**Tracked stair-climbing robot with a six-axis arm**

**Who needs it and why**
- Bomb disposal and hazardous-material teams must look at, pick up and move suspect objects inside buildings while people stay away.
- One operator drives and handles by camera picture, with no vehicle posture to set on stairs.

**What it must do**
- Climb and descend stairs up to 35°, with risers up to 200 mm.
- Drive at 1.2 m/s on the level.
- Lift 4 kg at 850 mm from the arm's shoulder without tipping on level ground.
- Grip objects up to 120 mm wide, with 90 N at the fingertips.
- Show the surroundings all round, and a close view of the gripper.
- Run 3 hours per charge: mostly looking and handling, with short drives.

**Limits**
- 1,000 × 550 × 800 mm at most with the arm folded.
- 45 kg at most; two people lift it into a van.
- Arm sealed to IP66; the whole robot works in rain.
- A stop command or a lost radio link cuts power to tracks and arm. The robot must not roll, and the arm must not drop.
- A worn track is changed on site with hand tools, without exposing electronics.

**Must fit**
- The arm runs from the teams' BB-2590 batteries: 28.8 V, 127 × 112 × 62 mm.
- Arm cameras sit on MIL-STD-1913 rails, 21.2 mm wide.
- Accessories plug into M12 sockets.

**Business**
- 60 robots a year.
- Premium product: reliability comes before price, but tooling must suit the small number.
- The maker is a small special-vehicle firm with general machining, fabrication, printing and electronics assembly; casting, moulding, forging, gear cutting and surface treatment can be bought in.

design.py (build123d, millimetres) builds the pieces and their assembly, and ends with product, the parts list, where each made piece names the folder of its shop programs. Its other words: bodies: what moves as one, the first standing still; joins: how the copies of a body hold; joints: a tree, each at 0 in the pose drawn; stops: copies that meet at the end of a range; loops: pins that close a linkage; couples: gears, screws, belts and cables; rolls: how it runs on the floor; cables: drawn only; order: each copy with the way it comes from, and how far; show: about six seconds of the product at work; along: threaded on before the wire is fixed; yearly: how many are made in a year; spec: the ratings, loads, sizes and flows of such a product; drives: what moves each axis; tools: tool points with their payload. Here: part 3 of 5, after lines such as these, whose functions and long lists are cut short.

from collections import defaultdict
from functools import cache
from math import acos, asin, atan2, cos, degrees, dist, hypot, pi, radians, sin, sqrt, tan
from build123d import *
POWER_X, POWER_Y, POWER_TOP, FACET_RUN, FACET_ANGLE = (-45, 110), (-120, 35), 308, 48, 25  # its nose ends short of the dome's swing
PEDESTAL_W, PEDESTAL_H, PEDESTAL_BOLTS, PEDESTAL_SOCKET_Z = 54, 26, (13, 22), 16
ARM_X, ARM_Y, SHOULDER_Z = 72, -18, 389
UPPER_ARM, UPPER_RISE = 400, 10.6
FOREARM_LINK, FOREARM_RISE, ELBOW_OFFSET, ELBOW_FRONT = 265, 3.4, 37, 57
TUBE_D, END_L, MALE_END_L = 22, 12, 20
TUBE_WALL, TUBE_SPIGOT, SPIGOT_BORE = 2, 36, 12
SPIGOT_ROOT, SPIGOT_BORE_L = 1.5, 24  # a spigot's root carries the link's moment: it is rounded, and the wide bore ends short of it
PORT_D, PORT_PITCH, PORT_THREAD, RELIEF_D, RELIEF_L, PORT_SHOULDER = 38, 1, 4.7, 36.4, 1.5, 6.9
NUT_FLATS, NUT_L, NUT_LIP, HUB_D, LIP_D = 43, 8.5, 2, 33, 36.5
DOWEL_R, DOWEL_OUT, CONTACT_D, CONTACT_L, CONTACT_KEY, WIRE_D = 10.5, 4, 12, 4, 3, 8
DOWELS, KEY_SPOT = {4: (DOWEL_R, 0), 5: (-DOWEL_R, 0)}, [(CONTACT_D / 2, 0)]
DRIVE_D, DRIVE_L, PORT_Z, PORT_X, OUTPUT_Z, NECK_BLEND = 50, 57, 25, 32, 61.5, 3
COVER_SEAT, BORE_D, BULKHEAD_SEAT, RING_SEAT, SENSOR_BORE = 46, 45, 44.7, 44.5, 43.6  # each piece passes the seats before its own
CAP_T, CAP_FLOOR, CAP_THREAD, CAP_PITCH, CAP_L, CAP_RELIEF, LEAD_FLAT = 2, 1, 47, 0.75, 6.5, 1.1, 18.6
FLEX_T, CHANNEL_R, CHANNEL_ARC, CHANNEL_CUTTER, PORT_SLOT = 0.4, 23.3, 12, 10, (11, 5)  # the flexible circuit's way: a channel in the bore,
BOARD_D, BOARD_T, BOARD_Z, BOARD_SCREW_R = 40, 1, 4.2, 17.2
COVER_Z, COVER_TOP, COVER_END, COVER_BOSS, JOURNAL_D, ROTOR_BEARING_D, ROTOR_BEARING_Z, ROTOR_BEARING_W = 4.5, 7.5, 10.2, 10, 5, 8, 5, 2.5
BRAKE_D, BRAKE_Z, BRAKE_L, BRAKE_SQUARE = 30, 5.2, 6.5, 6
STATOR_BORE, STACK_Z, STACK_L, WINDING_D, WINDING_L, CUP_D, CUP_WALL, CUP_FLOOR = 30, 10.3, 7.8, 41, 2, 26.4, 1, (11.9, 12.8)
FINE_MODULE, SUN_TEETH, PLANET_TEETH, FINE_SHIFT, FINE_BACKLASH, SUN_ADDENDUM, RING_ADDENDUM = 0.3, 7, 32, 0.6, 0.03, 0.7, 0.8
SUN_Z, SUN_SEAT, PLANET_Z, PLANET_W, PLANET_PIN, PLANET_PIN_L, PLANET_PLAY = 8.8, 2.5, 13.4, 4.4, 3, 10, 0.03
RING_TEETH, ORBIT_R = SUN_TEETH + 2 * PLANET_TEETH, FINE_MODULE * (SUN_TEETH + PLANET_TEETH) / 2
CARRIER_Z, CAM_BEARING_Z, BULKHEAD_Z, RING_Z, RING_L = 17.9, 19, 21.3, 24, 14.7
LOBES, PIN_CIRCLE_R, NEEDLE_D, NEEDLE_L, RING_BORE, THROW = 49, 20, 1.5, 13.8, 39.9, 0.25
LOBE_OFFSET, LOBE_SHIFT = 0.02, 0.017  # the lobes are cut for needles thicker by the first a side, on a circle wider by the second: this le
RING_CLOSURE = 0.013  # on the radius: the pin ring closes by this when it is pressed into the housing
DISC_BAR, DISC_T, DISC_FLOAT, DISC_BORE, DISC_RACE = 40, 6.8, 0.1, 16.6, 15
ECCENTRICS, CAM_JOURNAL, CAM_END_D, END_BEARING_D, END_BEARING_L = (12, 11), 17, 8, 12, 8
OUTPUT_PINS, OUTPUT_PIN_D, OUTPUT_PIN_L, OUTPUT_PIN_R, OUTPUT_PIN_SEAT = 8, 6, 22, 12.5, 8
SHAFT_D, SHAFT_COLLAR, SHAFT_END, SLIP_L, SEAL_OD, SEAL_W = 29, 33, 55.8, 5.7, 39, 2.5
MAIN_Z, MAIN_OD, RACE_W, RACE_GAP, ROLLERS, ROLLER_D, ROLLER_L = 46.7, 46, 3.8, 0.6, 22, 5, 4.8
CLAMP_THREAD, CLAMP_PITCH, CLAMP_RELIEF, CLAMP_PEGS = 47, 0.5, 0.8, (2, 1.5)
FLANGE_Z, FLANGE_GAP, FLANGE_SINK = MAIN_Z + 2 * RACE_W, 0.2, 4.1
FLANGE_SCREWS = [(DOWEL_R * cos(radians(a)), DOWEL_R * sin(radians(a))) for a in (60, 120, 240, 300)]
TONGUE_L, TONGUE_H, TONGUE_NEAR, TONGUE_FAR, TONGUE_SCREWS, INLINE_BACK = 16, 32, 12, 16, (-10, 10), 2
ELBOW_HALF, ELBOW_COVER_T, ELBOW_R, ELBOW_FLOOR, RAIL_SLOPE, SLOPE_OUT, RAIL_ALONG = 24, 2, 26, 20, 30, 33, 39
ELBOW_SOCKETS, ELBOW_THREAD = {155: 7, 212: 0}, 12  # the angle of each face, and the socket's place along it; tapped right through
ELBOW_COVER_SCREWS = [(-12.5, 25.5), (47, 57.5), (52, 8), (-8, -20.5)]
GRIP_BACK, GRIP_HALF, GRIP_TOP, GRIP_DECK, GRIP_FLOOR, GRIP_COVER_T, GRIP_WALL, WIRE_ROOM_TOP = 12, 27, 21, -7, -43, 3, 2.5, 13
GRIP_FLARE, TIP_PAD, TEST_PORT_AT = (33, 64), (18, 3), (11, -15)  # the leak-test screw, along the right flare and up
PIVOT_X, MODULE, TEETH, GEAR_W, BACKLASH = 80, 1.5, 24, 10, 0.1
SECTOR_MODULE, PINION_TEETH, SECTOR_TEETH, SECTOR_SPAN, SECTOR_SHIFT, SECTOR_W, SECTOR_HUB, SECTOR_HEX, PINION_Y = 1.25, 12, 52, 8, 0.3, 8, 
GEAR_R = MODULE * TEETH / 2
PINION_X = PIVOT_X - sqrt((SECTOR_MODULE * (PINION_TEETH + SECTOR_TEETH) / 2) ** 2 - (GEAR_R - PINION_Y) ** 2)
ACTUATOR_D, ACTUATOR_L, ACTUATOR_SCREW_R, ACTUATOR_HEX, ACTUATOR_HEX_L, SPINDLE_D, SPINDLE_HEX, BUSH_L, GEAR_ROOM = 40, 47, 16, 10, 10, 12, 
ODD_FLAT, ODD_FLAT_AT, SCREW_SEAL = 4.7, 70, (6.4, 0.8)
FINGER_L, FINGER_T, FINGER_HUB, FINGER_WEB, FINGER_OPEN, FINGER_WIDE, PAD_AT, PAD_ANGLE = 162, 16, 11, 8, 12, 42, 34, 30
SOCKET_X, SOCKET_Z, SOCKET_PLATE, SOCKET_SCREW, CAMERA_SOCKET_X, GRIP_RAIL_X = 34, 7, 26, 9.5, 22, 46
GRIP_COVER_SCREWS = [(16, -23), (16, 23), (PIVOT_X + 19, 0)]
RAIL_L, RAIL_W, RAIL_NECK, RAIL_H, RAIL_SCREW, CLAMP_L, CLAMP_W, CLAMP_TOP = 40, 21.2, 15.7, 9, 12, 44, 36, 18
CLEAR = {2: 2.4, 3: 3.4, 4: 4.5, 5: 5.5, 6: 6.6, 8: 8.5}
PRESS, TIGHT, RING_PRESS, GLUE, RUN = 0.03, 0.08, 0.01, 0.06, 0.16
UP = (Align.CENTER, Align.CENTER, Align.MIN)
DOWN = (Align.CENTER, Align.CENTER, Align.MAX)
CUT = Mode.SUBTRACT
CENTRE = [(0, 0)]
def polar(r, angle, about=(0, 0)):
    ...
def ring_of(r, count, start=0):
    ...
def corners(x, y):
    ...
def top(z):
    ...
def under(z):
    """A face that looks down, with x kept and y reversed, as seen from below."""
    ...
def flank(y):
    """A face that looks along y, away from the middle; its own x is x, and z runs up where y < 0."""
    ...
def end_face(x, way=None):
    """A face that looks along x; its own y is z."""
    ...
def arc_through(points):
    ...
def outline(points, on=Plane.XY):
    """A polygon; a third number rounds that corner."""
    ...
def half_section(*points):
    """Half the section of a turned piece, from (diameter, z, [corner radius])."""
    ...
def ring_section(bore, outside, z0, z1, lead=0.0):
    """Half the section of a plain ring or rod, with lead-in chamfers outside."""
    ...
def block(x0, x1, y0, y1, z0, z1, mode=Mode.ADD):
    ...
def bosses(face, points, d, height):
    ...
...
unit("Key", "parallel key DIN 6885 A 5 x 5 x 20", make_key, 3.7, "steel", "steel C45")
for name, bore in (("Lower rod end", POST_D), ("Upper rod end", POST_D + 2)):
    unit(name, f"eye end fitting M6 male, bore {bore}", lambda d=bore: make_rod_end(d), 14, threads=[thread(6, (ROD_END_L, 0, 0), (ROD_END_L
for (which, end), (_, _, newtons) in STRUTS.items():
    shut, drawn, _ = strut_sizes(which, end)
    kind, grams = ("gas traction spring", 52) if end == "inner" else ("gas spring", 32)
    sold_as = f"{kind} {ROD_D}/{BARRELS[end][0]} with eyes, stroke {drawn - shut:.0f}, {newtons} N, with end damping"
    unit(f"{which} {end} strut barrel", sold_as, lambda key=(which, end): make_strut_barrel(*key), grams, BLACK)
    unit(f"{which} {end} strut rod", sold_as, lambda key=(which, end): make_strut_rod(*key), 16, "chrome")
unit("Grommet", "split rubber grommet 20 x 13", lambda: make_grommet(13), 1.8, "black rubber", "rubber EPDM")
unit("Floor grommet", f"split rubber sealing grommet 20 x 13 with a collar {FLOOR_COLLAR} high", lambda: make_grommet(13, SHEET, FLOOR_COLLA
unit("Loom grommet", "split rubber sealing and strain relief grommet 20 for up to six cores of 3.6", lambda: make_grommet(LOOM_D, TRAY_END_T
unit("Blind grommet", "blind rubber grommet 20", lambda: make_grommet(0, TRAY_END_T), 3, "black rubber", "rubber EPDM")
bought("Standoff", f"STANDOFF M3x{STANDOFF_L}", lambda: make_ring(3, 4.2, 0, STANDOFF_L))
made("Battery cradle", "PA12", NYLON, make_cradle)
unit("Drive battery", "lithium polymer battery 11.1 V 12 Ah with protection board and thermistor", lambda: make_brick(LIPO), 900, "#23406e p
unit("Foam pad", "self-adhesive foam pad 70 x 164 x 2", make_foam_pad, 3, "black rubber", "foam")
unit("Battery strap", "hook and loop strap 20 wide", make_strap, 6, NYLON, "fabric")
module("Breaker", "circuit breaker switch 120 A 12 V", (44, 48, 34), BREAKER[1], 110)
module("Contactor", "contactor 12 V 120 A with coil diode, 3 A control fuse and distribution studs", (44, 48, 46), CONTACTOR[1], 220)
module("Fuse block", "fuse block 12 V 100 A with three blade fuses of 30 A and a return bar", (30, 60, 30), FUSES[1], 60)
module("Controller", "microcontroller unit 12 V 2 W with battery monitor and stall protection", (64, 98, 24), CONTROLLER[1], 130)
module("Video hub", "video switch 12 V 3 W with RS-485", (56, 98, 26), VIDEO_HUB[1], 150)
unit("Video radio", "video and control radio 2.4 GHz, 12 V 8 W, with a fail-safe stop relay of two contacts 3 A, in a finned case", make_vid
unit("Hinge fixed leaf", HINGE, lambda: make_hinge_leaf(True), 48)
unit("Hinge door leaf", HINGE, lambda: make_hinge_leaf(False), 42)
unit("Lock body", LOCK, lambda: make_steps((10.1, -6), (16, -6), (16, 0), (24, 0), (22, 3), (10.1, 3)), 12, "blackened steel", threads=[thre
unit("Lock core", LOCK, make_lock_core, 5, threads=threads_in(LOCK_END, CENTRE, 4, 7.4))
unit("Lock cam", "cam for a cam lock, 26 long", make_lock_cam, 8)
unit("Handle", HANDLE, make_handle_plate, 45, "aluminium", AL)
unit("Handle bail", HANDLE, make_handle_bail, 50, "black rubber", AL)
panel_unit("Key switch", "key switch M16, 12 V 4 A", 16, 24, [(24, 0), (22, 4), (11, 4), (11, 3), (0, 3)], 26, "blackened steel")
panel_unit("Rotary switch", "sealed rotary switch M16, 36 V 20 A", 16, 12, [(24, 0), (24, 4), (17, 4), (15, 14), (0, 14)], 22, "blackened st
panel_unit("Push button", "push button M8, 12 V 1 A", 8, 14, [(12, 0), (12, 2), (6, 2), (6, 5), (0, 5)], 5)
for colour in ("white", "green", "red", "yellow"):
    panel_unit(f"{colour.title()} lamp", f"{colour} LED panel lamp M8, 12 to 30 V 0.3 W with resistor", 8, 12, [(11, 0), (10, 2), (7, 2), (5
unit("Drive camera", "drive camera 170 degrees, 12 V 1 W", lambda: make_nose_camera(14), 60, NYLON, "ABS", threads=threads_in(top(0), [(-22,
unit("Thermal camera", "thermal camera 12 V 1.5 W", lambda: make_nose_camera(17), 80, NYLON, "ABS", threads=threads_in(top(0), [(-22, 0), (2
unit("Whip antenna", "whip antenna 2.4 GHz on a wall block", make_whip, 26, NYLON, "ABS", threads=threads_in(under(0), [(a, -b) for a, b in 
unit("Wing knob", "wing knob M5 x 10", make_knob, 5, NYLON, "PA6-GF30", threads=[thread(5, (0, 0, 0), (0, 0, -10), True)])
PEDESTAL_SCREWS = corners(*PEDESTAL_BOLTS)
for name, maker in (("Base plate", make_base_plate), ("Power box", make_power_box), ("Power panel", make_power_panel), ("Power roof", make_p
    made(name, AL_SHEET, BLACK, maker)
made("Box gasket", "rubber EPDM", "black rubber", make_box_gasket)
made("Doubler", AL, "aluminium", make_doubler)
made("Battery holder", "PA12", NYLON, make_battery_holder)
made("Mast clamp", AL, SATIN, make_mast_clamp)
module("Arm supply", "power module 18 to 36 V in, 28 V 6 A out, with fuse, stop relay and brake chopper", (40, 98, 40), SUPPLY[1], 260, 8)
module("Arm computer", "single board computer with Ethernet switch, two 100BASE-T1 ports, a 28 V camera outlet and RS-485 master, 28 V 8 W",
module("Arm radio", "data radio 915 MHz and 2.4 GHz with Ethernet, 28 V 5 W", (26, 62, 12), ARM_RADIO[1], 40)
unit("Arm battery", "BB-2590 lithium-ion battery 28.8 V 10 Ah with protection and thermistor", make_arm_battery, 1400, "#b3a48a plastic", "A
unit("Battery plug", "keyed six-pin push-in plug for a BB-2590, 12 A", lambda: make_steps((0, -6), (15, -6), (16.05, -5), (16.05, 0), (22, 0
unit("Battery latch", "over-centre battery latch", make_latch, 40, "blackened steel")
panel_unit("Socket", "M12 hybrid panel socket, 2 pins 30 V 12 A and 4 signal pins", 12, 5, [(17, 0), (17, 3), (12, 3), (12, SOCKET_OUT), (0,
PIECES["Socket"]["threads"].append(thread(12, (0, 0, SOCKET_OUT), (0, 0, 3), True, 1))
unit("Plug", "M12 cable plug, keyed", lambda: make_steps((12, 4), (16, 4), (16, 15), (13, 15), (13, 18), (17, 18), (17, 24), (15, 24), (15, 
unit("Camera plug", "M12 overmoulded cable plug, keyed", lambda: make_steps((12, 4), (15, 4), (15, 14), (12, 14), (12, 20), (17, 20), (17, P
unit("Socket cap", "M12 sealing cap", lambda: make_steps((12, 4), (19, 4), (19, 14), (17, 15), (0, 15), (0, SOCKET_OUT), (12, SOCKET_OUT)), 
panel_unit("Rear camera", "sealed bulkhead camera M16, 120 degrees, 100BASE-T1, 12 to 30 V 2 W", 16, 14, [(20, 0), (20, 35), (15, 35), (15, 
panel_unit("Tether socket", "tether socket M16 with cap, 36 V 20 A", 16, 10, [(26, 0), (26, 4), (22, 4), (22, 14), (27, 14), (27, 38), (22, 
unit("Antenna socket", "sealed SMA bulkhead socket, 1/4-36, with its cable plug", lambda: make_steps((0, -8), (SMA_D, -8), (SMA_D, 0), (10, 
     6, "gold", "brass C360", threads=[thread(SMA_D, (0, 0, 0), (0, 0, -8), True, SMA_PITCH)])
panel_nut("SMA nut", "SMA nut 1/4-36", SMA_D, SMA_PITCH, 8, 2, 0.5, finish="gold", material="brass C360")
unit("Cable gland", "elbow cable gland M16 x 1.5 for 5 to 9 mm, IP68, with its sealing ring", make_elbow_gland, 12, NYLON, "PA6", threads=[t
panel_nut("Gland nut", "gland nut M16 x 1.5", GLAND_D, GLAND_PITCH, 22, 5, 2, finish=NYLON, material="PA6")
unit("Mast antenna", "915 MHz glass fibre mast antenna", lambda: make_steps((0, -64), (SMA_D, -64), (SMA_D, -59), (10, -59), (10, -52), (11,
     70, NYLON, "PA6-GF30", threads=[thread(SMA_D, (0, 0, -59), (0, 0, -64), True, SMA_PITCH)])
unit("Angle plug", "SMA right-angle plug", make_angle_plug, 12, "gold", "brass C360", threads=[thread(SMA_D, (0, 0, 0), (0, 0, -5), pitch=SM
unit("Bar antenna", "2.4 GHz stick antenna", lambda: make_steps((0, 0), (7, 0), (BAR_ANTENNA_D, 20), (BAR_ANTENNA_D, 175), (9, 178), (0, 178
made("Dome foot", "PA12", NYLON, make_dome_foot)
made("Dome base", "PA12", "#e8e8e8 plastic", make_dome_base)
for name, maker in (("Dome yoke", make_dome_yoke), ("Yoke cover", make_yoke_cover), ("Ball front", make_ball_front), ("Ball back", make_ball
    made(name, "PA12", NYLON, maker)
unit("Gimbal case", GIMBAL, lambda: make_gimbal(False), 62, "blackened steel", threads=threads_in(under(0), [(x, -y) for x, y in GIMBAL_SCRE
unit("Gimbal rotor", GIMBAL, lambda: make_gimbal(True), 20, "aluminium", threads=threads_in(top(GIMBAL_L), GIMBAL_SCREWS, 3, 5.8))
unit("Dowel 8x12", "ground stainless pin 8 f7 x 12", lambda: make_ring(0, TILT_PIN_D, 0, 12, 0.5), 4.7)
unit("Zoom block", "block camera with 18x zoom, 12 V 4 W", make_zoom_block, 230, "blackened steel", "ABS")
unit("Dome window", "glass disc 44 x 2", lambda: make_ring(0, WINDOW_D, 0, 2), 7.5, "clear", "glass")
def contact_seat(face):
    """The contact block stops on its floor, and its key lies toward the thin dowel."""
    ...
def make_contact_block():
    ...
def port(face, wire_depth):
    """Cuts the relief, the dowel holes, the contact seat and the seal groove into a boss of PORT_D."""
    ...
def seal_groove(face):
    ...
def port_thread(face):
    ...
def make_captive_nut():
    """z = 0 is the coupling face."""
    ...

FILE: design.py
def make_link_end():
    """Carries a captive nut; bonded into the tube in a jig that takes the dowels of both ends, and so keeps the link's two axes parallel."""
    spigot, foot = TUBE_D - 2 * TUBE_WALL - 0.2, -END_L - TUBE_SPIGOT
    with BuildPart() as end:
        revolve(half_section((0, 0), (LIP_D - 0.6, 0), (LIP_D, -0.3), (LIP_D, -NUT_LIP), (HUB_D, -NUT_LIP), (HUB_D, -6), (TUBE_D, -END_L), (spigot, -END_L, SPIGOT_ROOT), (spigot, foot + 0.8), (spigot - 1.6, foot), (0, foot)), Axis.Z)
        contact_seat(top(0))
        holes(top(0), CENTRE, WIRE_D, -foot)
        holes(under(foot), CENTRE, SPIGOT_BORE, SPIGOT_BORE_L)
        for d, spot in DOWELS.items():
            reamed(top(0), [spot], d - 0.02, DOWEL_OUT + 2)
    return end.part


def make_male_link_end():
    spigot, foot = TUBE_D - 2 * TUBE_WALL - 0.2, -MALE_END_L - TUBE_SPIGOT
    with BuildPart() as end:
        revolve(half_section((0, 0), (PORT_D, 0), (PORT_D, -8), (TUBE_D + 4, -14, 10), (TUBE_D, -MALE_END_L), (spigot, -MALE_END_L, SPIGOT_ROOT), (spigot, foot + 0.8), (spigot - 1.6, foot), (0, foot)), Axis.Z)
        port(top(0), -foot)
        holes(under(foot), CENTRE, SPIGOT_BORE, SPIGOT_BORE_L)
    return end.part


UPPER_TUBE, FOREARM_TUBE = UPPER_ARM - 2 * (PORT_X + END_L), FOREARM_LINK - END_L - MALE_END_L


def make_tube(length):
    """Its mouths are chamfered to clear the spigots' roots"""
    bore, lead = TUBE_D - 2 * TUBE_WALL, SPIGOT_ROOT
    with BuildPart() as tube:
        revolve(half_section((bore, lead), (bore + 2 * lead, 0), (TUBE_D, 0), (TUBE_D, length), (bore + 2 * lead, length), (bore, length - lead)), Axis.Z)
    return tube.part


def make_upper_tube():
    return make_tube(UPPER_TUBE)


def make_forearm_tube():
    return make_tube(FOREARM_TUBE)


made("Captive nut", INOX, BRIGHT, make_captive_nut, threads=[thread(PORT_D, (0, 0, NUT_L - 2 * NUT_LIP), (0, 0, 0), pitch=PORT_PITCH)])
made("Wrist nut", INOX, "blackened steel", make_captive_nut, threads=PIECES["Captive nut"]["threads"])
made("Link end", AL_HARD, SATIN, make_link_end)
made("Male link end", AL_HARD, SATIN, make_male_link_end, threads=[port_thread(top(0))])
made("Upper tube", AL, SATIN, make_upper_tube)
made("Forearm tube", AL, SATIN, make_forearm_tube)
unit("Pin block", "keyed contact block, 2 spring pins 8 A and 4 signal pins", make_contact_block, 1.2, "gold", "PBT-GF30")
unit("Pad block", "keyed contact block, 2 pads 8 A and 4 signal pads", make_contact_block, 1.2, "gold", "PBT-GF30")

# ---------------------------------------------------------------- Arm drive
SIDE_PORT = Plane((PORT_X, 0, PORT_Z), (0, 0, 1), (1, 0, 0))
CAP_SEAL_Z, CAP_BORE, STACK_END = CAP_T + 1.5, BOARD_D + 3, STACK_Z + STACK_L
CLAMP_Z, CHANNEL_Z = FLANGE_Z + 0.3, (CAP_L + CAP_RELIEF, MAIN_Z - 1.2)


def housing_room():
    """The stepped bore: from the cap's end its thread, motor cover, stator, bulkhead, pin ring, slip ring and encoder; from the other end the clamp ring's thread and the output bearing."""
    cap, clamp, ring_end, seat = CAP_THREAD + 0.2, CLAMP_THREAD + 0.2, RING_Z + RING_L, MAIN_OD - RING_PRESS
    seat_z, relief_z = CAP_L + CAP_RELIEF, CLAMP_Z - CLAMP_RELIEF
    return half_section((0, CAP_T), (cap + 0.6, CAP_T), (cap, CAP_T + 0.3), (cap, CAP_SEAL_Z), (CAP_THREAD, CAP_SEAL_Z), (CAP_THREAD, CAP_L), (cap, CAP_L), (cap, seat_z),
                        (COVER_SEAT, seat_z), (COVER_SEAT, COVER_END), (BORE_D, COVER_END), (BORE_D, STACK_END), (BULKHEAD_SEAT, STACK_END + 0.4), (BULKHEAD_SEAT, RING_Z),
                        (RING_SEAT, RING_Z + 0.4), (RING_SEAT, ring_end), (SENSOR_BORE, ring_end), (SENSOR_BORE, MAIN_Z), (seat, MAIN_Z), (seat, relief_z - 0.25), (seat + 0.5, relief_z),
                        (clamp, relief_z), (clamp, CLAMP_Z), (CLAMP_THREAD, CLAMP_Z), (CLAMP_THREAD, DRIVE_L), (0, DRIVE_L))


def flex_channel():
    """Lies behind all the rings in the bore, so that none of them has to be clocked."""
    with BuildSketch(top(CHANNEL_Z[0])) as section:
        SlotArc(Edge.make_circle(CHANNEL_R - CHANNEL_CUTTER / 2, start_angle=-CHANNEL_ARC / 2, end_angle=CHANNEL_ARC / 2), CHANNEL_CUTTER)
    return section.sketch

def housing_bore():
    revolve(Rot(Z=180) * housing_room(), Axis.Z, mode=CUT)
    extrude(flex_channel(), CHANNEL_Z[1] - CHANNEL_Z[0], dir=(0, 0, 1), mode=CUT)


def housing_skin():
    return half_section((0, CAP_T), (DRIVE_D, CAP_T), (DRIVE_D, DRIVE_L - 0.6), (DRIVE_D - 1.2, DRIVE_L), (0, DRIVE_L))


def make_drive_housing():
    with BuildPart() as housing:
        revolve(Rot(Z=180) * housing_skin(), Axis.Z)
        with Locations(SIDE_PORT):
            Cylinder(PORT_D / 2, PORT_X, align=DOWN)
        fillet([e for e in housing.edges() if e.geom_type not in (GeomType.LINE, GeomType.CIRCLE)], NECK_BLEND)
        housing_bore()
        port(SIDE_PORT, CONTACT_L)
        with BuildSketch(SIDE_PORT):
            SlotOverall(*PORT_SLOT, rotation=90)
        extrude(amount=-PORT_X, mode=CUT)
    return housing.part


def make_inline_housing():
    with BuildPart() as housing:
        revolve(Rot(Z=180) * housing_skin(), Axis.Z)
        housing_bore()
    return housing.part


def cap_skirt():
    return [(DRIVE_D, CAP_T), (CAP_THREAD - 1.4, CAP_T), (CAP_THREAD - 1.4, CAP_SEAL_Z), (CAP_THREAD, CAP_SEAL_Z), (CAP_THREAD, CAP_L - 0.5), (CAP_THREAD - 1, CAP_L),
            (CAP_BORE, CAP_L), (CAP_BORE, CAP_FLOOR), (0, CAP_FLOOR)]


def make_drive_cap():
    """Keeps the motor cover on its shoulder, and comes off for the board; a collet wrench grips its rim."""
    with BuildPart() as cap:
        revolve(half_section((0, 0), (DRIVE_D - 1.6, 0), (DRIVE_D, 0.8), *cap_skirt()), Axis.Z)
    return cap.part


TONGUE_PLAY, TONGUE_END_Z = 0.1, -INLINE_BACK - TONGUE_L
TONGUE_HOLES = [(x, -INLINE_BACK - TONGUE_L / 2) for x in TONGUE_SCREWS]


def make_inline_cap():
    """Closes the forearm drive; its tongue is screwed into the elbow bracket"""
    with BuildPart() as cap:
        revolve(half_section((0, -INLINE_BACK), (DRIVE_D, -INLINE_BACK), *cap_skirt()), Axis.Z)
        extrude(Pos(Z=TONGUE_END_Z) * plate_outline(TONGUE_H - TONGUE_PLAY, TONGUE_FAR + TONGUE_NEAR, 4.5, (0, (TONGUE_NEAR - TONGUE_FAR) / 2)), TONGUE_L)
        holes(top(CAP_FLOOR), CENTRE, WIRE_D, CAP_FLOOR - TONGUE_END_Z)
        holes(flank(-TONGUE_FAR), TONGUE_HOLES, CLEAR[5], TONGUE_FAR + TONGUE_NEAR)
    return cap.part


BOARD_SCREWS = ring_of(BOARD_SCREW_R, 2, 90)
PIN_SPOTS = ring_of(OUTPUT_PIN_R, OUTPUT_PINS, 180 / OUTPUT_PINS)
COVER_LIP_D, ROTOR_BEARING_END = ROTOR_BEARING_D - 1, ROTOR_BEARING_Z + 2 * ROTOR_BEARING_W
COVER_WAYS = [(BOARD_D / 2 - 0.8, DRIVE_D / 2), (-WINDING_D / 2, 2 - BRAKE_D / 2)]  # for the flat cable, and for the leads of winding, Hall sensors and brake
WAY_W, WAY_R = 10, 1.6


def cover_way(x0, x1):
    return plate_outline(x1 - x0, WAY_W, WAY_R, ((x0 + x1) / 2, 0))


def make_motor_cover():
    """Carries the rotor's two bearings, the brake and the board. Its rim is pressed in as far as the shoulder, and the cap keeps it there."""
    seat, back = COVER_SEAT + TIGHT, CAP_L + 0.1
    with BuildPart() as cover:
        revolve(half_section((COVER_LIP_D, COVER_Z), (CAP_BORE - 0.4, COVER_Z), (CAP_BORE - 0.4, back), (seat, back), (seat, COVER_END - 0.4), (seat - 0.5, COVER_END), (WINDING_D + 0.6, COVER_END),
                             (WINDING_D + 0.6, COVER_TOP), (BRAKE_D + GLUE, COVER_TOP), (BRAKE_D + GLUE, BRAKE_Z), (COVER_BOSS, BRAKE_Z), (COVER_BOSS, COVER_END), (ROTOR_BEARING_D + 0.4, COVER_END),
                             (ROTOR_BEARING_D - RING_PRESS, ROTOR_BEARING_END), (ROTOR_BEARING_D - RING_PRESS, ROTOR_BEARING_Z), (COVER_LIP_D, ROTOR_BEARING_Z)), Axis.Z)
        bosses(under(COVER_Z), BOARD_SCREWS, 5, COVER_Z - BOARD_Z)
        holes(top(COVER_TOP), BOARD_SCREWS, 2, COVER_TOP)
        for way in COVER_WAYS:
            extrude(cover_way(*way), COVER_END, mode=CUT)
    return cover.part


def make_drive_board():
    with BuildPart() as board:
        Cylinder(BOARD_D / 2, BOARD_T, align=UP)
        holes(top(BOARD_T), BOARD_SCREWS, 2.2, BOARD_T)
        block(-BOARD_D, -LEAD_FLAT, -BOARD_D, BOARD_D, 0, BOARD_T, CUT)  # the motor's leads pass this edge
    return board.part


def make_brake(moving):
    """Coil and springs lie in its wide part; armature and counter plate clamp the disc, which floats on the rotor's square."""
    step, end, plate = STACK_Z - 0.2, BRAKE_Z + BRAKE_L, CUP_D - 2 * CUP_WALL - 0.6
    with BuildPart() as part:
        if moving:
            revolve(ring_section(0, plate - 3, step + 0.45, end - 0.45), Axis.Z)
            Box(BRAKE_SQUARE + 0.05, BRAKE_SQUARE + 0.05, 2 * end, mode=CUT)
        else:
            bore = COVER_BOSS + 0.1
            revolve(half_section((bore, BRAKE_Z), (BRAKE_D - 0.6, BRAKE_Z), (BRAKE_D, BRAKE_Z + 0.3), (BRAKE_D, step), (plate, step), (plate, end), (bore, end),
                                 (bore, end - 0.4), (plate - 2.6, end - 0.4), (plate - 2.6, step + 0.4), (bore, step + 0.4)), Axis.Z)
    return part.part


def make_stator():
    """Twelve slots, with the winding's heads at both ends and the Hall sensors' board on the near one."""
    z0, z1, bore = STACK_Z - WINDING_L, STACK_END + WINDING_L, STATOR_BORE + 1
    with BuildPart() as stator:
        revolve(half_section((bore, z0), (WINDING_D, z0), (WINDING_D, STACK_Z), (BORE_D - GLUE, STACK_Z), (BORE_D - GLUE, STACK_END), (WINDING_D, STACK_END), (WINDING_D, z1),
                             (bore, z1), (bore, STACK_END), (STATOR_BORE, STACK_END), (STATOR_BORE, STACK_Z), (bore, STACK_Z)), Axis.Z)
        with BuildSketch(top(z0)), PolarLocations(STATOR_BORE / 2 + 1.5, 12):
            Rectangle(5, 1)
        extrude(amount=z1 - z0, mode=CUT)
        revolve(Rot(Z=135) * ring_section(bore, WINDING_D, z0 - 0.5, z0), Axis.Z, 90)
    return stator.part


def gear_outline(module, teeth, z, shift=0.0, backlash=0.0, tip=1.0, root=1.25):
    """Involute teeth of 20 degrees, one of them on the x axis; shift, tip and root are in modules."""
    pitch = module * teeth / 2
    base, outer, inner = pitch * cos(radians(20)), pitch + module * (shift + tip), pitch + module * (shift - root)
    thick, foot = module * (pi / 2 + 2 * shift * tan(radians(20))) - backlash, max(base, inner)
    involute = lambda r: degrees(tan(acos(base / r)) - acos(base / r))
    half = lambda r: degrees(thick / 2 / pitch) + involute(pitch) - involute(r)
    tooth = [Edge.make_line(polar(inner, side * half(foot)), polar(foot, side * half(foot))) for side in (-1, 1) if foot > inner]
    tooth += [arc_through(polar(r, side * half(r)) for r in (foot, 0.6 * foot + 0.4 * outer, outer)) for side in (-1, 1)]
    tooth += [arc_through(polar(outer, s * half(outer)) for s in (-1, 0, 1)), arc_through(polar(inner, a) for a in (half(foot), 180 / teeth, 360 / teeth - half(foot)))]
    with BuildSketch(top(z)) as gear:
        with BuildLine():
            add([edge.rotate(Axis.Z, 360 * k / teeth) for k in range(teeth) for edge in tooth])
        make_face()
    return gear.sketch


SUN_TIP, PLANET_TIP = FINE_MODULE * (SUN_TEETH + 2 * SUN_ADDENDUM + 2 * FINE_SHIFT), FINE_MODULE * (PLANET_TEETH + 2 - 2 * FINE_SHIFT)
SUN_SHANK, SUN_NECK, JOURNAL_SEAT = SUN_SEAT - 0.03, (CUP_FLOOR[1] + 0.1, PLANET_Z - 0.1), JOURNAL_D + 0.006


def make_rotor_cup():
    """Carries the magnets. Its journal runs in the motor cover, its square drives the brake's disc, and the sun is bonded into it."""
    (back, front), bore, foot = CUP_FLOOR, CUP_D - 2 * CUP_WALL, ROTOR_BEARING_Z
    with BuildPart() as cup:
        revolve(half_section((0, foot), (JOURNAL_D - 0.5, foot), (JOURNAL_SEAT, foot + 0.3), (JOURNAL_SEAT, ROTOR_BEARING_END), (JOURNAL_D + 0.6, ROTOR_BEARING_END), (JOURNAL_D + 0.6, back),
                             (bore, back), (bore, STACK_Z), (CUP_D, STACK_Z), (CUP_D, STACK_END - 0.3), (CUP_D - 0.6, STACK_END), (bore, STACK_END), (bore, front), (0, front)), Axis.Z)
        extrude(Pos(Z=STACK_Z) * plate_outline(BRAKE_SQUARE, BRAKE_SQUARE, 0.5), back - STACK_Z)
        reamed(top(front), CENTRE, SUN_SEAT, front - SUN_Z + 0.2)
    return cup.part


def make_sun_shaft():
    """Toothed from end to end. Its shank is bonded in the rotor: retaining compound for 175 C fills the gaps there, and holds 1 N m."""
    (neck, shoulder), end = SUN_NECK, PLANET_Z + PLANET_W
    with BuildPart() as sun:
        extrude(gear_outline(FINE_MODULE, SUN_TEETH, SUN_Z, FINE_SHIFT, tip=SUN_ADDENDUM), end - SUN_Z, dir=(0, 0, 1))
        revolve(half_section((SUN_SHANK, SUN_Z), (2 * SUN_TIP, SUN_Z), (2 * SUN_TIP, shoulder), (SUN_TIP + 0.02, shoulder), (SUN_SHANK, neck)), Axis.Z, mode=CUT)
    return sun.part


def make_planet_gear():
    with BuildPart() as planet:
        extrude(gear_outline(FINE_MODULE, PLANET_TEETH, 0, -FINE_SHIFT, FINE_BACKLASH), PLANET_W, dir=(0, 0, 1))
        holes(top(PLANET_W), CENTRE, PLANET_PIN + PLANET_PLAY, PLANET_W)
    return planet.part


SHIM_D, SHIM_T, SHIM_Z, CAM_SEAT, GEAR_RELIEF = 22, 0.3, PLANET_Z - 0.4, 26 - RING_PRESS, 21.8  # the seat is for a bearing 6803


def ring_gear_opening():
    return gear_outline(FINE_MODULE, RING_TEETH, SHIM_Z, -FINE_SHIFT, tip=1.25, root=RING_ADDENDUM)


def make_bulkhead():
    """The ring gear of the planetary stage, which reaches into the rotor, and the seat of the cam's bearing."""
    sleeve, hub, hub_z, rim = CUP_D - 2 * CUP_WALL - 0.6, STATOR_BORE - 0.5, STACK_END + 0.2, BULKHEAD_SEAT + TIGHT
    with BuildPart() as bulkhead:
        revolve(half_section((SHIM_D + GLUE, SHIM_Z), (sleeve, SHIM_Z), (sleeve, hub_z), (hub, hub_z), (hub, BULKHEAD_Z), (rim, BULKHEAD_Z), (rim, RING_Z - 0.3), (rim - 0.6, RING_Z),
                             (CAM_SEAT + 0.6, RING_Z), (CAM_SEAT, RING_Z - 0.3), (CAM_SEAT, CAM_BEARING_Z), (GEAR_RELIEF, CAM_BEARING_Z), (GEAR_RELIEF, CARRIER_Z), (0, CARRIER_Z),
                             (0, SHIM_Z + SHIM_T), (SHIM_D + GLUE, SHIM_Z + SHIM_T)), Axis.Z)
        extrude(ring_gear_opening(), CARRIER_Z - SHIM_Z, dir=(0, 0, 1), mode=CUT)
    return bulkhead.part


ECCENTRIC_Z, CAM_COLLAR, CAM_END_Z = RING_Z + 0.25, CAM_JOURNAL + 1.5, RING_Z + RING_L + END_BEARING_L - 0.3
ROW_L = DISC_T + DISC_FLOAT  # a shim follows each row of rollers
ROWS_Z = [ECCENTRIC_Z + k * (ROW_L + SHIM_T) for k in range(2)]
CAM_STEPS = [(d - 0.02, polar(THROW, 180 * k), z - k * SHIM_T, z + ROW_L) for k, (d, z) in enumerate(zip(ECCENTRICS, ROWS_Z))]  # size, centre, from, to
PLANET_SPOTS = ring_of(ORBIT_R, 3)


def make_cam():
    """Carrier of the planets, with two opposed eccentrics. On the bench each disc is laid over it, filled with greased rollers and closed by a shim; all go into the housing together."""
    seat, end = CAM_JOURNAL + RING_PRESS, CAM_END_D - 0.01
    with BuildPart() as cam:
        revolve(half_section((0, CARRIER_Z), (seat - 1, CARRIER_Z), (seat, CARRIER_Z + 0.5), (seat, RING_Z), (CAM_COLLAR, RING_Z), (CAM_COLLAR, ECCENTRIC_Z),
                             (end, ECCENTRIC_Z), (end, CAM_END_Z - 0.8), (end - 1.6, CAM_END_Z), (0, CAM_END_Z)), Axis.Z)
        for d, centre, z0, z1 in CAM_STEPS:
            bosses(top(z0), [centre], d, z1 - z0)
        reamed(under(CARRIER_Z), PLANET_SPOTS, PLANET_PIN - 0.02, PLANET_Z + PLANET_PIN_L - CARRIER_Z)
    return cam.part


def lobe_point(turn):
    """A point of the cycloid, at so many lobes round the disc."""
    t, n, r = 2 * pi * turn / LOBES, LOBES + 1, PIN_CIRCLE_R + LOBE_SHIFT
    x, y = r * cos(t) - THROW * cos(n * t), r * sin(t) - THROW * sin(n * t)
    nx, ny = r * cos(t) - THROW * n * cos(n * t), r * sin(t) - THROW * n * sin(n * t)
    back = (NEEDLE_D / 2 + LOBE_OFFSET) / hypot(nx, ny)
    return x - nx * back, y - ny * back


LOBE_ARCS = [(-0.07, 0, 0.07), (0.07, 0.115, 0.16), (0.16, 0.5, 0.84), (0.84, 0.885, 0.93)]
WINDOW_FOR_PIN = OUTPUT_PIN_D + 2 * THROW + 0.03
NEEDLE_SPOTS = ring_of(PIN_CIRCLE_R, LOBES + 1)


def make_cycloid_disc():
    """At the rated torque the flanks see 1500 MPa with even sharing and 1590 with their play, and the pin holes in the soft core 420.
    The lobes lie within 1 of the skin of hardened shafting, at 60 HRC, so no quench moves them once they are cut; they are hard-milled for want of a form grinder"""
    with BuildPart() as disc:
        with BuildSketch():
            with BuildLine():
                add([arc_through(lobe_point(k + s) for s in arc) for k in range(LOBES) for arc in LOBE_ARCS])
            make_face()
        extrude(amount=DISC_T, dir=(0, 0, 1))
        holes(top(DISC_T), CENTRE, DISC_BORE, DISC_T)
        holes(top(DISC_T), PIN_SPOTS, WINDOW_FOR_PIN, DISC_T)
    return disc.part


def make_disc_race():
    """Pressed into the disc, for the cam's rollers to run in; these are graded to its bore as fitted."""
    return make_ring(DISC_RACE, DISC_BORE + 2 * RING_PRESS, 0, DISC_T, 0.2)


def pin_ring_opening():
    """A bore with a bed for each needle; pressed in, the ring brings the beds onto the needles' circle."""
    with BuildSketch(top(RING_Z)) as opening:
        Circle(RING_BORE / 2)
        with Locations(*ring_of(PIN_CIRCLE_R + RING_CLOSURE, LOBES + 1)):
            Circle(NEEDLE_D / 2 + 0.005)
    return opening.sketch


def make_pin_ring():
    """Not hardened, so it stays round; its teeth are loose needles, which roll in their beds.
    It takes the drive's whole torque into the housing by the straight knurl on its rim; the rim is drawn plain"""
    with BuildPart() as ring:
        revolve(ring_section(0, RING_SEAT + TIGHT, RING_Z, RING_Z + RING_L, 0.2), Axis.Z)
        extrude(pin_ring_opening(), RING_L, dir=(0, 0, 1), mode=CUT)
    return ring.part


def make_needles():
    with BuildPart() as needles:
        bosses(top(RING_Z + (RING_L - NEEDLE_L) / 2), NEEDLE_SPOTS, NEEDLE_D, NEEDLE_L)
    return needles.part


# The slip ring's leads lie in two slots in the shaft's collar, and go on through slanted holes to its middle; each takes one power core of 1.3 and a pair of 0.7.
# They are threaded first and drawn through as the ring slides on; the slots are then stopped with silicone against the grease.
SLIP_Z = RING_Z + RING_L
SLIP_END = SLIP_Z + SLIP_L
LEAD_D, LEAD_Z, LEAD_SLANT, LEAD_L, LEAD_ROOM_Z, LEAD_SLOT_L = 2.5, SLIP_Z + 5.5, 30, 17, MAIN_Z + 1.6, 6.5
LEAD_WAYS = [Plane((0, side * SHAFT_COLLAR / 2, LEAD_Z), (1, 0, 0), (0, side * cos(radians(LEAD_SLANT)), -sin(radians(LEAD_SLANT)))).offset(1) for side in (-1, 1)]
FLANGE_THREAD = 7.5  # the tap's lead ends beyond the screws


def make_output_shaft():
    face = SLIP_Z
    with BuildPart() as shaft:
        revolve(half_section((0, face), (SHAFT_COLLAR - 0.6, face), (SHAFT_COLLAR, face + 0.3), (SHAFT_COLLAR, MAIN_Z), (SHAFT_D + RING_PRESS, MAIN_Z), (SHAFT_D + RING_PRESS, SHAFT_END - 0.4), (SHAFT_D - 0.8, SHAFT_END), (0, SHAFT_END)), Axis.Z)
        reamed(under(face), PIN_SPOTS, OUTPUT_PIN_D - 0.02, OUTPUT_PIN_SEAT)
        reamed(under(face), CENTRE, END_BEARING_D - PRESS, END_BEARING_L)
        holes(top(SHAFT_END), CENTRE, WIRE_D, SHAFT_END - LEAD_ROOM_Z)
        with BuildSketch(top(face)), PolarLocations(SHAFT_COLLAR / 2, 2, 90):
            SlotOverall(2 * LEAD_D, LEAD_D)
        extrude(amount=LEAD_SLOT_L, mode=CUT)
        for way in LEAD_WAYS:
            holes(way, CENTRE, LEAD_D, LEAD_L)
        tapped(top(SHAFT_END), FLANGE_SCREWS, 4, FLANGE_THREAD)
        for d, spot in DOWELS.items():
            reamed(top(SHAFT_END), [spot], d - 0.02, SHAFT_END - (OUTPUT_Z + DOWEL_OUT - 16))
    return shaft.part


# The output bearing bears 13 kN static by ISO 76, or 245 N m of tilt: 4.2 times the rated load, and 2.3 times what the shoulder's brake passes on.
ROLLER_CIRCLE, ROLLER_Z = (SHAFT_D + MAIN_OD) / 2, MAIN_Z + RACE_W


def race_points(side, stock=0.0):
    """Half of the inner (-1) or outer (1) ring, from the split at z = 0: the cone, the land beside the gap, and the seat."""
    seat = (SHAFT_D if side < 0 else MAIN_OD) + side * 2 * stock
    apex, land = ROLLER_CIRCLE + side * (ROLLER_D - 2 * stock) * sqrt(2), ROLLER_CIRCLE + side * RACE_GAP
    end = RACE_W + stock
    return [(apex + side * 2 * stock, -stock), (land, abs(apex - land) / 2), (land, end), (seat - side * (0.6 + 4 * stock), end), (seat, RACE_W - 0.3 - stock), (seat, -stock)]


def make_race(side):
    """Two of them lie face to face; these faces are ground to match the rollers, for a light preload."""
    with BuildPart() as race:
        revolve(half_section(*race_points(side)), Axis.Z)
    return race.part


def make_inner_race():
    return make_race(-1)


def make_outer_race():
    return make_race(1)


def make_crossed_rollers():
    """Each lies square to its neighbours; the thin spacers between them aren't drawn"""
    roller = make_ring(0, ROLLER_D, -ROLLER_L / 2, ROLLER_L / 2, 0.3)
    with BuildPart() as rollers:
        with Locations(*[Rot(Z=360 * k / ROLLERS) * Pos(ROLLER_CIRCLE / 2, 0, ROLLER_Z) * Rot(Y=45 + 90 * k) for k in range(ROLLERS)]):
            add(roller)
    return rollers.part


def make_output_flange():
    """Stands clear of the shaft's end, so that its screws clamp the inner races; it runs in the seal and keeps the nut captive."""
    floor = SHAFT_END + FLANGE_GAP
    with BuildPart() as flange:
        revolve(half_section((SHAFT_D + 0.06, FLANGE_Z), (HUB_D - 1, FLANGE_Z), (HUB_D, FLANGE_Z + 0.8), (HUB_D, OUTPUT_Z - NUT_LIP), (LIP_D, OUTPUT_Z - NUT_LIP), (LIP_D, OUTPUT_Z - 0.3), (LIP_D - 0.6, OUTPUT_Z),
                             (WIRE_D, OUTPUT_Z), (WIRE_D, floor), (SHAFT_D + 0.06, floor)), Axis.Z)
        contact_seat(top(OUTPUT_Z))
        holes(top(OUTPUT_Z), FLANGE_SCREWS, CLEAR[4], OUTPUT_Z - floor)
        holes(top(OUTPUT_Z), FLANGE_SCREWS, 7.4, FLANGE_SINK)
        for d, spot in DOWELS.items():
            holes(top(OUTPUT_Z), [spot], d + 0.03, OUTPUT_Z - floor)
    return flange.part


PEG_SPOTS = ring_of((SEAL_OD + CLAMP_THREAD - 1) / 4, 4, 45)


def make_clamp_ring():
    """Clamps the outer races against the housing's shoulder, and carries the seal. A peg spanner turns it; its thread is sealed with threadlocker"""
    seat = SEAL_OD - PRESS
    with BuildPart() as ring:
        revolve(half_section((seat, FLANGE_Z), (CLAMP_THREAD - 0.6, FLANGE_Z), (CLAMP_THREAD, CLAMP_Z), (CLAMP_THREAD, DRIVE_L), (seat + 0.6, DRIVE_L), (seat, DRIVE_L - 0.3)), Axis.Z)
        holes(top(DRIVE_L), PEG_SPOTS, *CLAMP_PEGS)
    return ring.part


SLIP_D, ENCODER_D, ENCODER_Z = 37.4, 35.4, (SLIP_END + 0.2, MAIN_Z - 0.2)


def make_slip_ring_stator():
    """Its end wall runs close round the shaft, and keeps the gears' grease off the tracks."""
    with BuildPart() as stator:
        revolve(half_section((SHAFT_COLLAR + 0.2, SLIP_Z), (SENSOR_BORE - GLUE, SLIP_Z), (SENSOR_BORE - GLUE, SLIP_END), (SLIP_D + 0.4, SLIP_END), (SLIP_D + 0.4, SLIP_Z + 0.4), (SHAFT_COLLAR + 0.2, SLIP_Z + 0.4)), Axis.Z)
    return stator.part


def make_lip_seal():
    z = DRIVE_L - SEAL_W
    return make_steps((SEAL_OD, z), (SEAL_OD, DRIVE_L), (HUB_D + 1.5, DRIVE_L), (HUB_D, z + 1.1), (HUB_D, z + 0.5), (HUB_D + 1.5, z + 0.5), (HUB_D + 3, DRIVE_L - 0.8), (SEAL_OD - 1.6, DRIVE_L - 0.8), (SEAL_OD - 1.6, z))


CAP_SEAT, CLAMP_SEAT = thread(CAP_THREAD, (0, 0, CAP_SEAL_Z), (0, 0, CAP_L), pitch=CAP_PITCH), thread(CLAMP_THREAD, (0, 0, CLAMP_Z), (0, 0, DRIVE_L), pitch=CLAMP_PITCH)
made("Drive housing", AL_HARD, SATIN, make_drive_housing, threads=[CAP_SEAT, CLAMP_SEAT, port_thread(SIDE_PORT)])
made("Inline housing", AL_HARD, SATIN, make_inline_housing, threads=[CAP_SEAT, CLAMP_SEAT])
made("Drive cap", AL_HARD, SATIN, make_drive_cap, threads=[{**CAP_SEAT, "male": True}])
made("Inline cap", AL_HARD, SATIN, make_inline_cap, threads=[{**CAP_SEAT, "male": True}])
made("Motor cover", AL, "aluminium", make_motor_cover)
made("Drive board", "FR4", "green plastic", make_drive_board)
made("Rotor cup", "steel C45", "steel", make_rotor_cup)
made("Sun shaft", "bearing steel 100Cr6", "steel", make_sun_shaft)
made("Planet gear", "bearing steel 100Cr6", "steel", make_planet_gear)
made("Bulkhead", ALLOY, "steel", make_bulkhead)
made("Cam", "bearing steel 100Cr6", "steel", make_cam)
made("Cycloid disc", "hardened shaft steel", "steel", make_cycloid_disc)
made("Disc race", "bearing steel 100Cr6", "steel", make_disc_race)
made("Pin ring", ALLOY, "steel", make_pin_ring)
made("Output shaft", AL_HARD, "aluminium", make_output_shaft)
made("Inner race", "bearing steel 100Cr6", "steel", make_inner_race)
made("Outer race", "bearing steel 100Cr6", "steel", make_outer_race)
made("Clamp ring", AL_HARD, SATIN, make_clamp_ring, threads=[{**CLAMP_SEAT, "male": True}])
made("Output flange", AL_HARD, SATIN, make_output_flange)
STRONG_MOTOR, FAST_MOTOR = ("Stator", "Magnet ring"), ("Fast stator", "Fast magnet ring")
for (stator, magnets), winding in ((STRONG_MOTOR, "60 W, 3700 rpm, 0.065 N m/A, 0.15 N m rated, 0.2 N m peak"), (FAST_MOTOR, "40 W, 6000 rpm, 0.04 N m/A, 0.06 N m rated, 0.09 N m peak")):
    sold_as = f"frameless brushless motor 45 x 12 with three Hall sensors, 28 V {winding}"
    unit(stator, sold_as, make_stator, 52, "copper", "electrical steel M270-35A")
    unit(magnets, sold_as, lambda: make_ring(CUP_D + GLUE, STATOR_BORE - 0.6, STACK_Z, STACK_END), 8, "nickel")
BRAKE = "thin spring-applied brake 30 x 6.5, 0.12 N m, 24 V, held off by 1.5 W after a pulse of 6 W"
unit("Brake", BRAKE, lambda: make_brake(False), 22, "zinc steel", "mild steel S235")
unit("Brake disc", BRAKE, lambda: make_brake(True), 0.5, "#5b4a35 plastic", "phenolic laminate")
unit("Planet shim", "shim ring DIN 988, 16 x 22 x 0.3", lambda: make_ring(16, SHIM_D, SHIM_Z, SHIM_Z + SHIM_T), 0.4, "steel", "spring steel")
unit("Wire seal", "rubber cable seal 8 x 3", lambda: make_ring(3, WIRE_D + 0.9, 0, 6, 0.8), 0.3, "black rubber", "rubber NBR")
unit("Wire bush", "rubber grommet bush 8 x 6", lambda: make_ring(6, WIRE_D + 0.4, 0, 6, 0.6), 0.2, "black rubber", "rubber NBR")
# Two tracks 1.2 wide, each with four gold-wire brushes round it, and four tracks 0.4 wide, with barriers of 0.2
SLIP_RING = "slip ring 33 x 43.5 x 5.7 made to order, 2 ways 6 A and 4 signal ways"
unit("Slip ring rotor", SLIP_RING, lambda: make_ring(SHAFT_COLLAR + GLUE, SLIP_D, SLIP_Z + 0.6, SLIP_END), 4, "gold", "PBT-GF30")
unit("Slip ring stator", SLIP_RING, make_slip_ring_stator, 5, NYLON, "PBT-GF30")
ENCODER = "absolute magnetic ring encoder, 17 bit, 5 V 0.1 A"
unit("Encoder ring", ENCODER, lambda: make_ring(SHAFT_COLLAR + GLUE, ENCODER_D, *ENCODER_Z), 2, "blackened steel")
unit("Encoder head", ENCODER, lambda: make_ring(ENCODER_D + 0.5, SENSOR_BORE - GLUE, *ENCODER_Z), 2, "green plastic", "FR4")
unit("Lip seal", "shaft seal 33 x 39 x 2.5, NBR", make_lip_seal, 1.2, "black rubber", "rubber NBR")
unit("Needle bearing 8x12", "drawn cup needle bearing HK0808, 2.7 kN static", lambda: make_ring(CAM_END_D, END_BEARING_D, 0, END_BEARING_L, 0.3), 3, "steel", "bearing steel 100Cr6")
unit("Ring needles", f"set of {LOBES + 1} needle rollers DIN 5402, {NEEDLE_D} x {NEEDLE_L}, graded", make_needles, 9.6, "steel", "bearing steel 100Cr6")
unit("Crossed rollers", f"set of {ROLLERS} bearing rollers {ROLLER_D} x {ROLLER_L}, graded, with spacers", make_crossed_rollers, 16.2, "steel", "bearing steel 100Cr6")
for name, bore, outside in (("Roller shim", ECCENTRICS[1], 17), ("End shim", CAM_END_D, 14)):  # each closes a row of the cam's rollers
    unit(name, f"hardened shim ring DIN 988, {bore} x {outside} x {SHIM_T}", lambda b=bore, d=outside: make_ring(b, d, 0, SHIM_T), 0.3, "steel", "spring steel")
# A full row of rollers runs between each eccentric and its disc: 10.5 and 9.5 kN static, against 3.5 kN at the rated torque and 4.6 at the peak. Each row is drawn as a ring
for d in ECCENTRICS:
    size = (DISC_RACE - d) / 2
    unit(f"Cam rollers {d}", f"set of {int(pi * (d + size) / size)} needle rollers {size:g} x {DISC_T}", lambda d=d: make_ring(d, DISC_RACE, 0, DISC_T, 0.2), round((DISC_RACE ** 2 - d ** 2) * DISC_T / 210, 1), "steel", "bearing steel 100Cr6")


# ---------------------------------------------------------------- Pedestal, elbow and gripper
PEDESTAL_PORT = top(SHOULDER_Z + PORT_Z - OUTPUT_Z - POWER_TOP)
PEDESTAL_SOCKET = Plane((-PEDESTAL_W / 2, 0, PEDESTAL_SOCKET_Z), z_dir=(-1, 0, 0))


def socket_hole(face, depth, threaded=7):
    """M12 x 1 for a socket, and the way for its wires."""
    holes(face, CENTRE, 12, threaded)
    holes(face, CENTRE, 11, depth)


def make_pedestal():
    height = PEDESTAL_PORT.origin.Z
    with BuildPart() as pedestal:
        extrude(plate_outline(PEDESTAL_W, PEDESTAL_W + 4), PEDESTAL_H)
        Cylinder(PORT_D / 2, height, align=UP)
        port(PEDESTAL_PORT, height)
        holes(under(0), CENTRE, 26, PEDESTAL_H)
        seal_groove(under(0))
        holes(top(PEDESTAL_H), PEDESTAL_SCREWS, CLEAR[5], PEDESTAL_H)
        socket_hole(PEDESTAL_SOCKET, PEDESTAL_W / 2)
    return pedestal.part


def facet(angle, out, along=0):
    """A face of the elbow bracket's rim, by the angle of its normal."""
    x, z = polar(along, angle - 90, polar(out, angle))
    return Plane((x, 0, z), (sin(radians(angle)), 0, -cos(radians(angle))), (cos(radians(angle)), 0, sin(radians(angle))))


def corner(a, out_a, b, out_b):
    a, b = radians(a), radians(b)
    return (out_a * sin(b) - out_b * sin(a)) / sin(b - a), (out_b * cos(a) - out_a * cos(b)) / sin(b - a)


ELBOW_PORT, ELBOW_RAIL = flank(-PORT_X), facet(90 + RAIL_SLOPE, SLOPE_OUT, RAIL_ALONG)
SOCKET_FACETS = [facet(angle, ELBOW_R, along) for angle, along in ELBOW_SOCKETS.items()]
ELBOW_FAR = ELBOW_HALF - ELBOW_COVER_T
ELBOW_TOP, ELBOW_LIP = ELBOW_OFFSET + DRIVE_D / 2, ELBOW_OFFSET - DRIVE_D / 2 - 0.5
TONGUE_AT = [(ELBOW_FRONT - TONGUE_L / 2, ELBOW_OFFSET + z) for z in TONGUE_SCREWS]


def elbow_outline():
    rim = [(90, ELBOW_TOP), (90 + RAIL_SLOPE, SLOPE_OUT), *[(a, ELBOW_R) for a in ELBOW_SOCKETS], (270, ELBOW_R), (303, 29.5), (450, ELBOW_LIP)]
    points = [(*corner(*a, *b), r) for a, b, r in zip(rim, rim[1:], (8, 5, 12, 18, 24, 1))]
    return [(ELBOW_FRONT, ELBOW_LIP), (ELBOW_FRONT, ELBOW_TOP), *points]


TONGUE_END = ELBOW_FRONT - TONGUE_L - 1
ELBOW_ROOM = [(-20, -4, 8), (-14, 19, 10), (TONGUE_END - 2, ELBOW_OFFSET + 14, 6.5), (TONGUE_END - 2, 6, 6.5), (2, -19, 12)]


TONGUE_BRIDGE = 3  # closes the tongue's window toward the cover


def tongue_slot():
    """The room for the tongue's screws, behind its window."""
    low, high, x, front = ELBOW_OFFSET - TONGUE_H / 2, ELBOW_OFFSET + TONGUE_H / 2, TONGUE_END, ELBOW_FRONT - TONGUE_BRIDGE
    return [(x - 12, low, 4.5), (front, low, 4.2), (front, high, 4.2), (x - 4, high, 4.5), (x - 12, high - 8, 4.5)]


def tongue_window():
    width = TONGUE_NEAR + TONGUE_FAR + TONGUE_PLAY
    return end_face(ELBOW_FRONT) * plate_outline(width, TONGUE_H, 4.2, (width / 2 - TONGUE_NEAR, ELBOW_OFFSET))


def make_elbow_bracket():
    far = Plane.XZ.offset(-ELBOW_FAR)
    with BuildPart() as bracket:
        extrude(outline(elbow_outline(), far), ELBOW_FAR + ELBOW_HALF, dir=(0, -1, 0))
        bosses(flank(-ELBOW_HALF), CENTRE, PORT_D, PORT_X - ELBOW_HALF)
        port(ELBOW_PORT, PORT_X)
        extrude(outline(ELBOW_ROOM, far), ELBOW_FAR + ELBOW_FLOOR, dir=(0, -1, 0), mode=CUT)
        extrude(outline(tongue_slot(), far), ELBOW_FAR + TONGUE_NEAR, dir=(0, -1, 0), mode=CUT)
        extrude(tongue_window(), ELBOW_FRONT - TONGUE_END, dir=(-1, 0, 0), mode=CUT)
        tapped(Plane((0, -TONGUE_NEAR, 0), (1, 0, 0), (0, 1, 0)), on_flank(1, TONGUE_AT), 5, 8.5)
        tapped(flank(ELBOW_FAR), on_flank(1, ELBOW_COVER_SCREWS), 3, 7)
        holes(ELBOW_RAIL, [(-RAIL_SCREW, 0), (RAIL_SCREW, 0)], 4, 12)
        for face in SOCKET_FACETS:
            socket_hole(face, 16, ELBOW_THREAD)
    return bracket.part


def make_elbow_cover():
    """Bedded in flange sealant, like the tongue of the forearm drive"""
    with BuildPart() as cover:
        extrude(outline(elbow_outline()), ELBOW_COVER_T, dir=(0, 0, 1))
        holes(top(ELBOW_COVER_T), ELBOW_COVER_SCREWS, CLEAR[3], ELBOW_COVER_T)
    return cover.part


GRIP_PORT = end_face(0, -1)
PIVOTS, PINION = [(PIVOT_X, -GEAR_R), (PIVOT_X, GEAR_R)], (PINION_X, PINION_Y)
ACTUATOR_Z, BUSH_Z = GRIP_FLOOR + GEAR_ROOM, GRIP_FLOOR + GEAR_ROOM + GEAR_W
ACTUATOR_SCREWS = ring_of(ACTUATOR_SCREW_R, 2, 90)
ROOF_SCREWS = [(x + PINION_X, y + PINION_Y) for x, y in ACTUATOR_SCREWS]
SOCKET_FACE = Plane((SOCKET_X, -GRIP_HALF, SOCKET_Z), (1, 0, 0), (0, -1, 0))
CAMERA_SOCKET = Plane((CAMERA_SOCKET_X, GRIP_HALF, SOCKET_Z), (1, 0, 0), (0, 1, 0))
GRIP_RAIL = Plane((GRIP_RAIL_X, 0, GRIP_TOP))


def gear_case(less=0):
    x0, x1, y0, y1 = GRIP_BACK + less, PIVOT_X + GEAR_R + 5 - less, GRIP_HALF - less, 2 * GEAR_R + 5 - less
    half = [(x0, y0, 3 if less else 1.5), (GRIP_FLARE[0], y0, 20), (GRIP_FLARE[1], y1, 20), (x1, y1, 20 - less)]
    return half + [(x, -y, r) for x, y, r in half[::-1]]


FLARE = [Vector(x, -y) for x, y, _ in gear_case()[1:3]]
TEST_PORT = Plane(FLARE[0], FLARE[1] - FLARE[0], (FLARE[1] - FLARE[0]).cross(Vector(0, 0, 1)))

TEST_PORT_L, GEAR_ROOM_BOSSES = 7.5, [*GRIP_COVER_SCREWS, tuple(TEST_PORT.from_local_coords((TEST_PORT_AT[0], 0, -3.5)))[:2]]


def mirrored(points):
    """The same points on a face that looks down."""
    return [(x, -y) for x, y in points]


def gear_room():
    """Inside the gear case, with a boss for each screw of the cover and for the test port."""
    with BuildSketch(top(GRIP_FLOOR)) as room:
        add(outline(gear_case(GRIP_WALL)))
        with Locations(*GEAR_ROOM_BOSSES):
            Circle(3.8, mode=CUT)
        fillet([v for v in room.vertices() if any(abs(dist((v.X, v.Y), p) - 3.8) < 0.01 for p in GEAR_ROOM_BOSSES)], 4.2)
    return room.sketch


def wire_room():
    return Pos(Z=WIRE_ROOM_TOP) * plate_outline(20, 32, 6.5, (GRIP_BACK + 14, 0))


def make_gripper_body():
    nose = PINION_X + ACTUATOR_D / 2 + 2.5
    with BuildPart() as body:
        extrude(outline(gear_case(), top(GRIP_FLOOR)), GRIP_DECK - GRIP_FLOOR, dir=(0, 0, 1))
        extrude(outline([(GRIP_BACK, -GRIP_HALF, 1.5), (PINION_X + 8, -GRIP_HALF, 4), (nose, -8, 14), (nose, GRIP_HALF, 21), (GRIP_BACK, GRIP_HALF, 1.5)], top(GRIP_DECK)), GRIP_TOP - GRIP_DECK, dir=(0, 0, 1))
        bosses(end_face(GRIP_BACK, -1), CENTRE, PORT_D, GRIP_BACK)
        extrude(gear_room(), GRIP_DECK - 4 - GRIP_FLOOR, dir=(0, 0, 1), mode=CUT)
        bosses(top(BUSH_Z), PIVOTS, SPINDLE_D + 8, GRIP_DECK - BUSH_Z)
        holes(under(GRIP_FLOOR), mirrored([PINION]), ACTUATOR_D + 0.1, GEAR_ROOM + ACTUATOR_L)
        extrude(wire_room(), GRIP_FLOOR - WIRE_ROOM_TOP, mode=CUT)
        holes(top(GRIP_DECK), PIVOTS, SPINDLE_D + 2 - PRESS, GRIP_DECK - BUSH_Z)
        tapped(under(GRIP_FLOOR), mirrored(GRIP_COVER_SCREWS), 3, 6)
        holes(top(GRIP_TOP), ROOF_SCREWS, CLEAR[4], 10)
        holes(top(GRIP_TOP), ROOF_SCREWS, *SCREW_SEAL)
        holes(GRIP_RAIL, [(-RAIL_SCREW, 0), (RAIL_SCREW, 0)], 4, 10)
        port(GRIP_PORT, GRIP_BACK + 8)
        holes(SOCKET_FACE, CENTRE, 10, 18)
        tapped(SOCKET_FACE, corners(SOCKET_SCREW, SOCKET_SCREW), 3, 6)
        socket_hole(CAMERA_SOCKET, 18)
        holes(TEST_PORT, [TEST_PORT_AT], 3, TEST_PORT_L)
    return body.part


def make_gripper_cover():
    """Bedded in flange sealant"""
    with BuildPart() as cover:
        extrude(outline(gear_case()), GRIP_COVER_T, dir=(0, 0, 1))
        holes(top(GRIP_COVER_T), GRIP_COVER_SCREWS, CLEAR[3], GRIP_COVER_T)
    return cover.part


SECTOR_Z, GEAR_Z, FINGER_Z, SPINDLE_HOLLOW, SPINDLE_FILLET = GRIP_FLOOR + 0.3, BUSH_Z - GEAR_W - 0.6, GRIP_DECK + 0.4, (7, 16), 0.4
MESH = degrees(atan2(PINION_Y - GEAR_R, PINION_X - PIVOT_X))  # from the left spindle toward the pinion
SECTOR_AT = MESH - FINGER_WIDE / 2  # on its spindle
SECTOR_TIP, PINION_TIP = SECTOR_MODULE * (SECTOR_TEETH + 2 - 2 * SECTOR_SHIFT), SECTOR_MODULE * (PINION_TEETH + 2 + 2 * SECTOR_SHIFT)


def hexagon(flats, z=0, turn=0):
    with BuildSketch(top(z)) as sketch:
        RegularPolygon(flats / 2, 6, major_radius=False, rotation=turn)
    return sketch.sketch


def finger_seat(play=0.0, side=1):
    """A hexagon with one corner cut off askew, so that a finger goes on one way only."""
    with BuildSketch() as seat:
        RegularPolygon(SPINDLE_HEX / 2 - play, 6, major_radius=False)
        with PolarLocations(ODD_FLAT - play, 1, side * ODD_FLAT_AT):
            Rectangle(SPINDLE_HEX, SPINDLE_HEX, align=(Align.MIN, Align.CENTER), mode=CUT)
    return seat.sketch


def make_spindle(side):
    """Gear and shaft in one; the two differ by half a tooth and in the finger's seat, so that the fingers stand alike. The lower hexagon takes the sector, or only stands on the cover."""
    face, collar, neck = GEAR_Z + GEAR_W, BUSH_Z - 0.1, SPINDLE_D + 3
    with BuildPart() as spindle:
        extrude(Rot(Z=180 / TEETH * (side < 0)) * gear_outline(MODULE, TEETH, GEAR_Z, 0, BACKLASH), GEAR_W, dir=(0, 0, 1))
        revolve(half_section((0, GEAR_Z), (neck + 3, GEAR_Z), (neck + 3, face), (neck, face, SPINDLE_FILLET), (neck, collar), (SPINDLE_D - 0.04, collar), (SPINDLE_D - 0.04, FINGER_Z), (0, FINGER_Z)), Axis.Z)
        extrude(hexagon(SECTOR_HEX - 0.06, SECTOR_Z, SECTOR_AT), GEAR_Z - SECTOR_Z)
        extrude(Pos(Z=FINGER_Z) * finger_seat(0.03, side), FINGER_T, dir=(0, 0, 1))
        tapped(top(FINGER_Z + FINGER_T), CENTRE, 5, 9)
        holes(under(SECTOR_Z), CENTRE, *SPINDLE_HOLLOW)
    return spindle.part
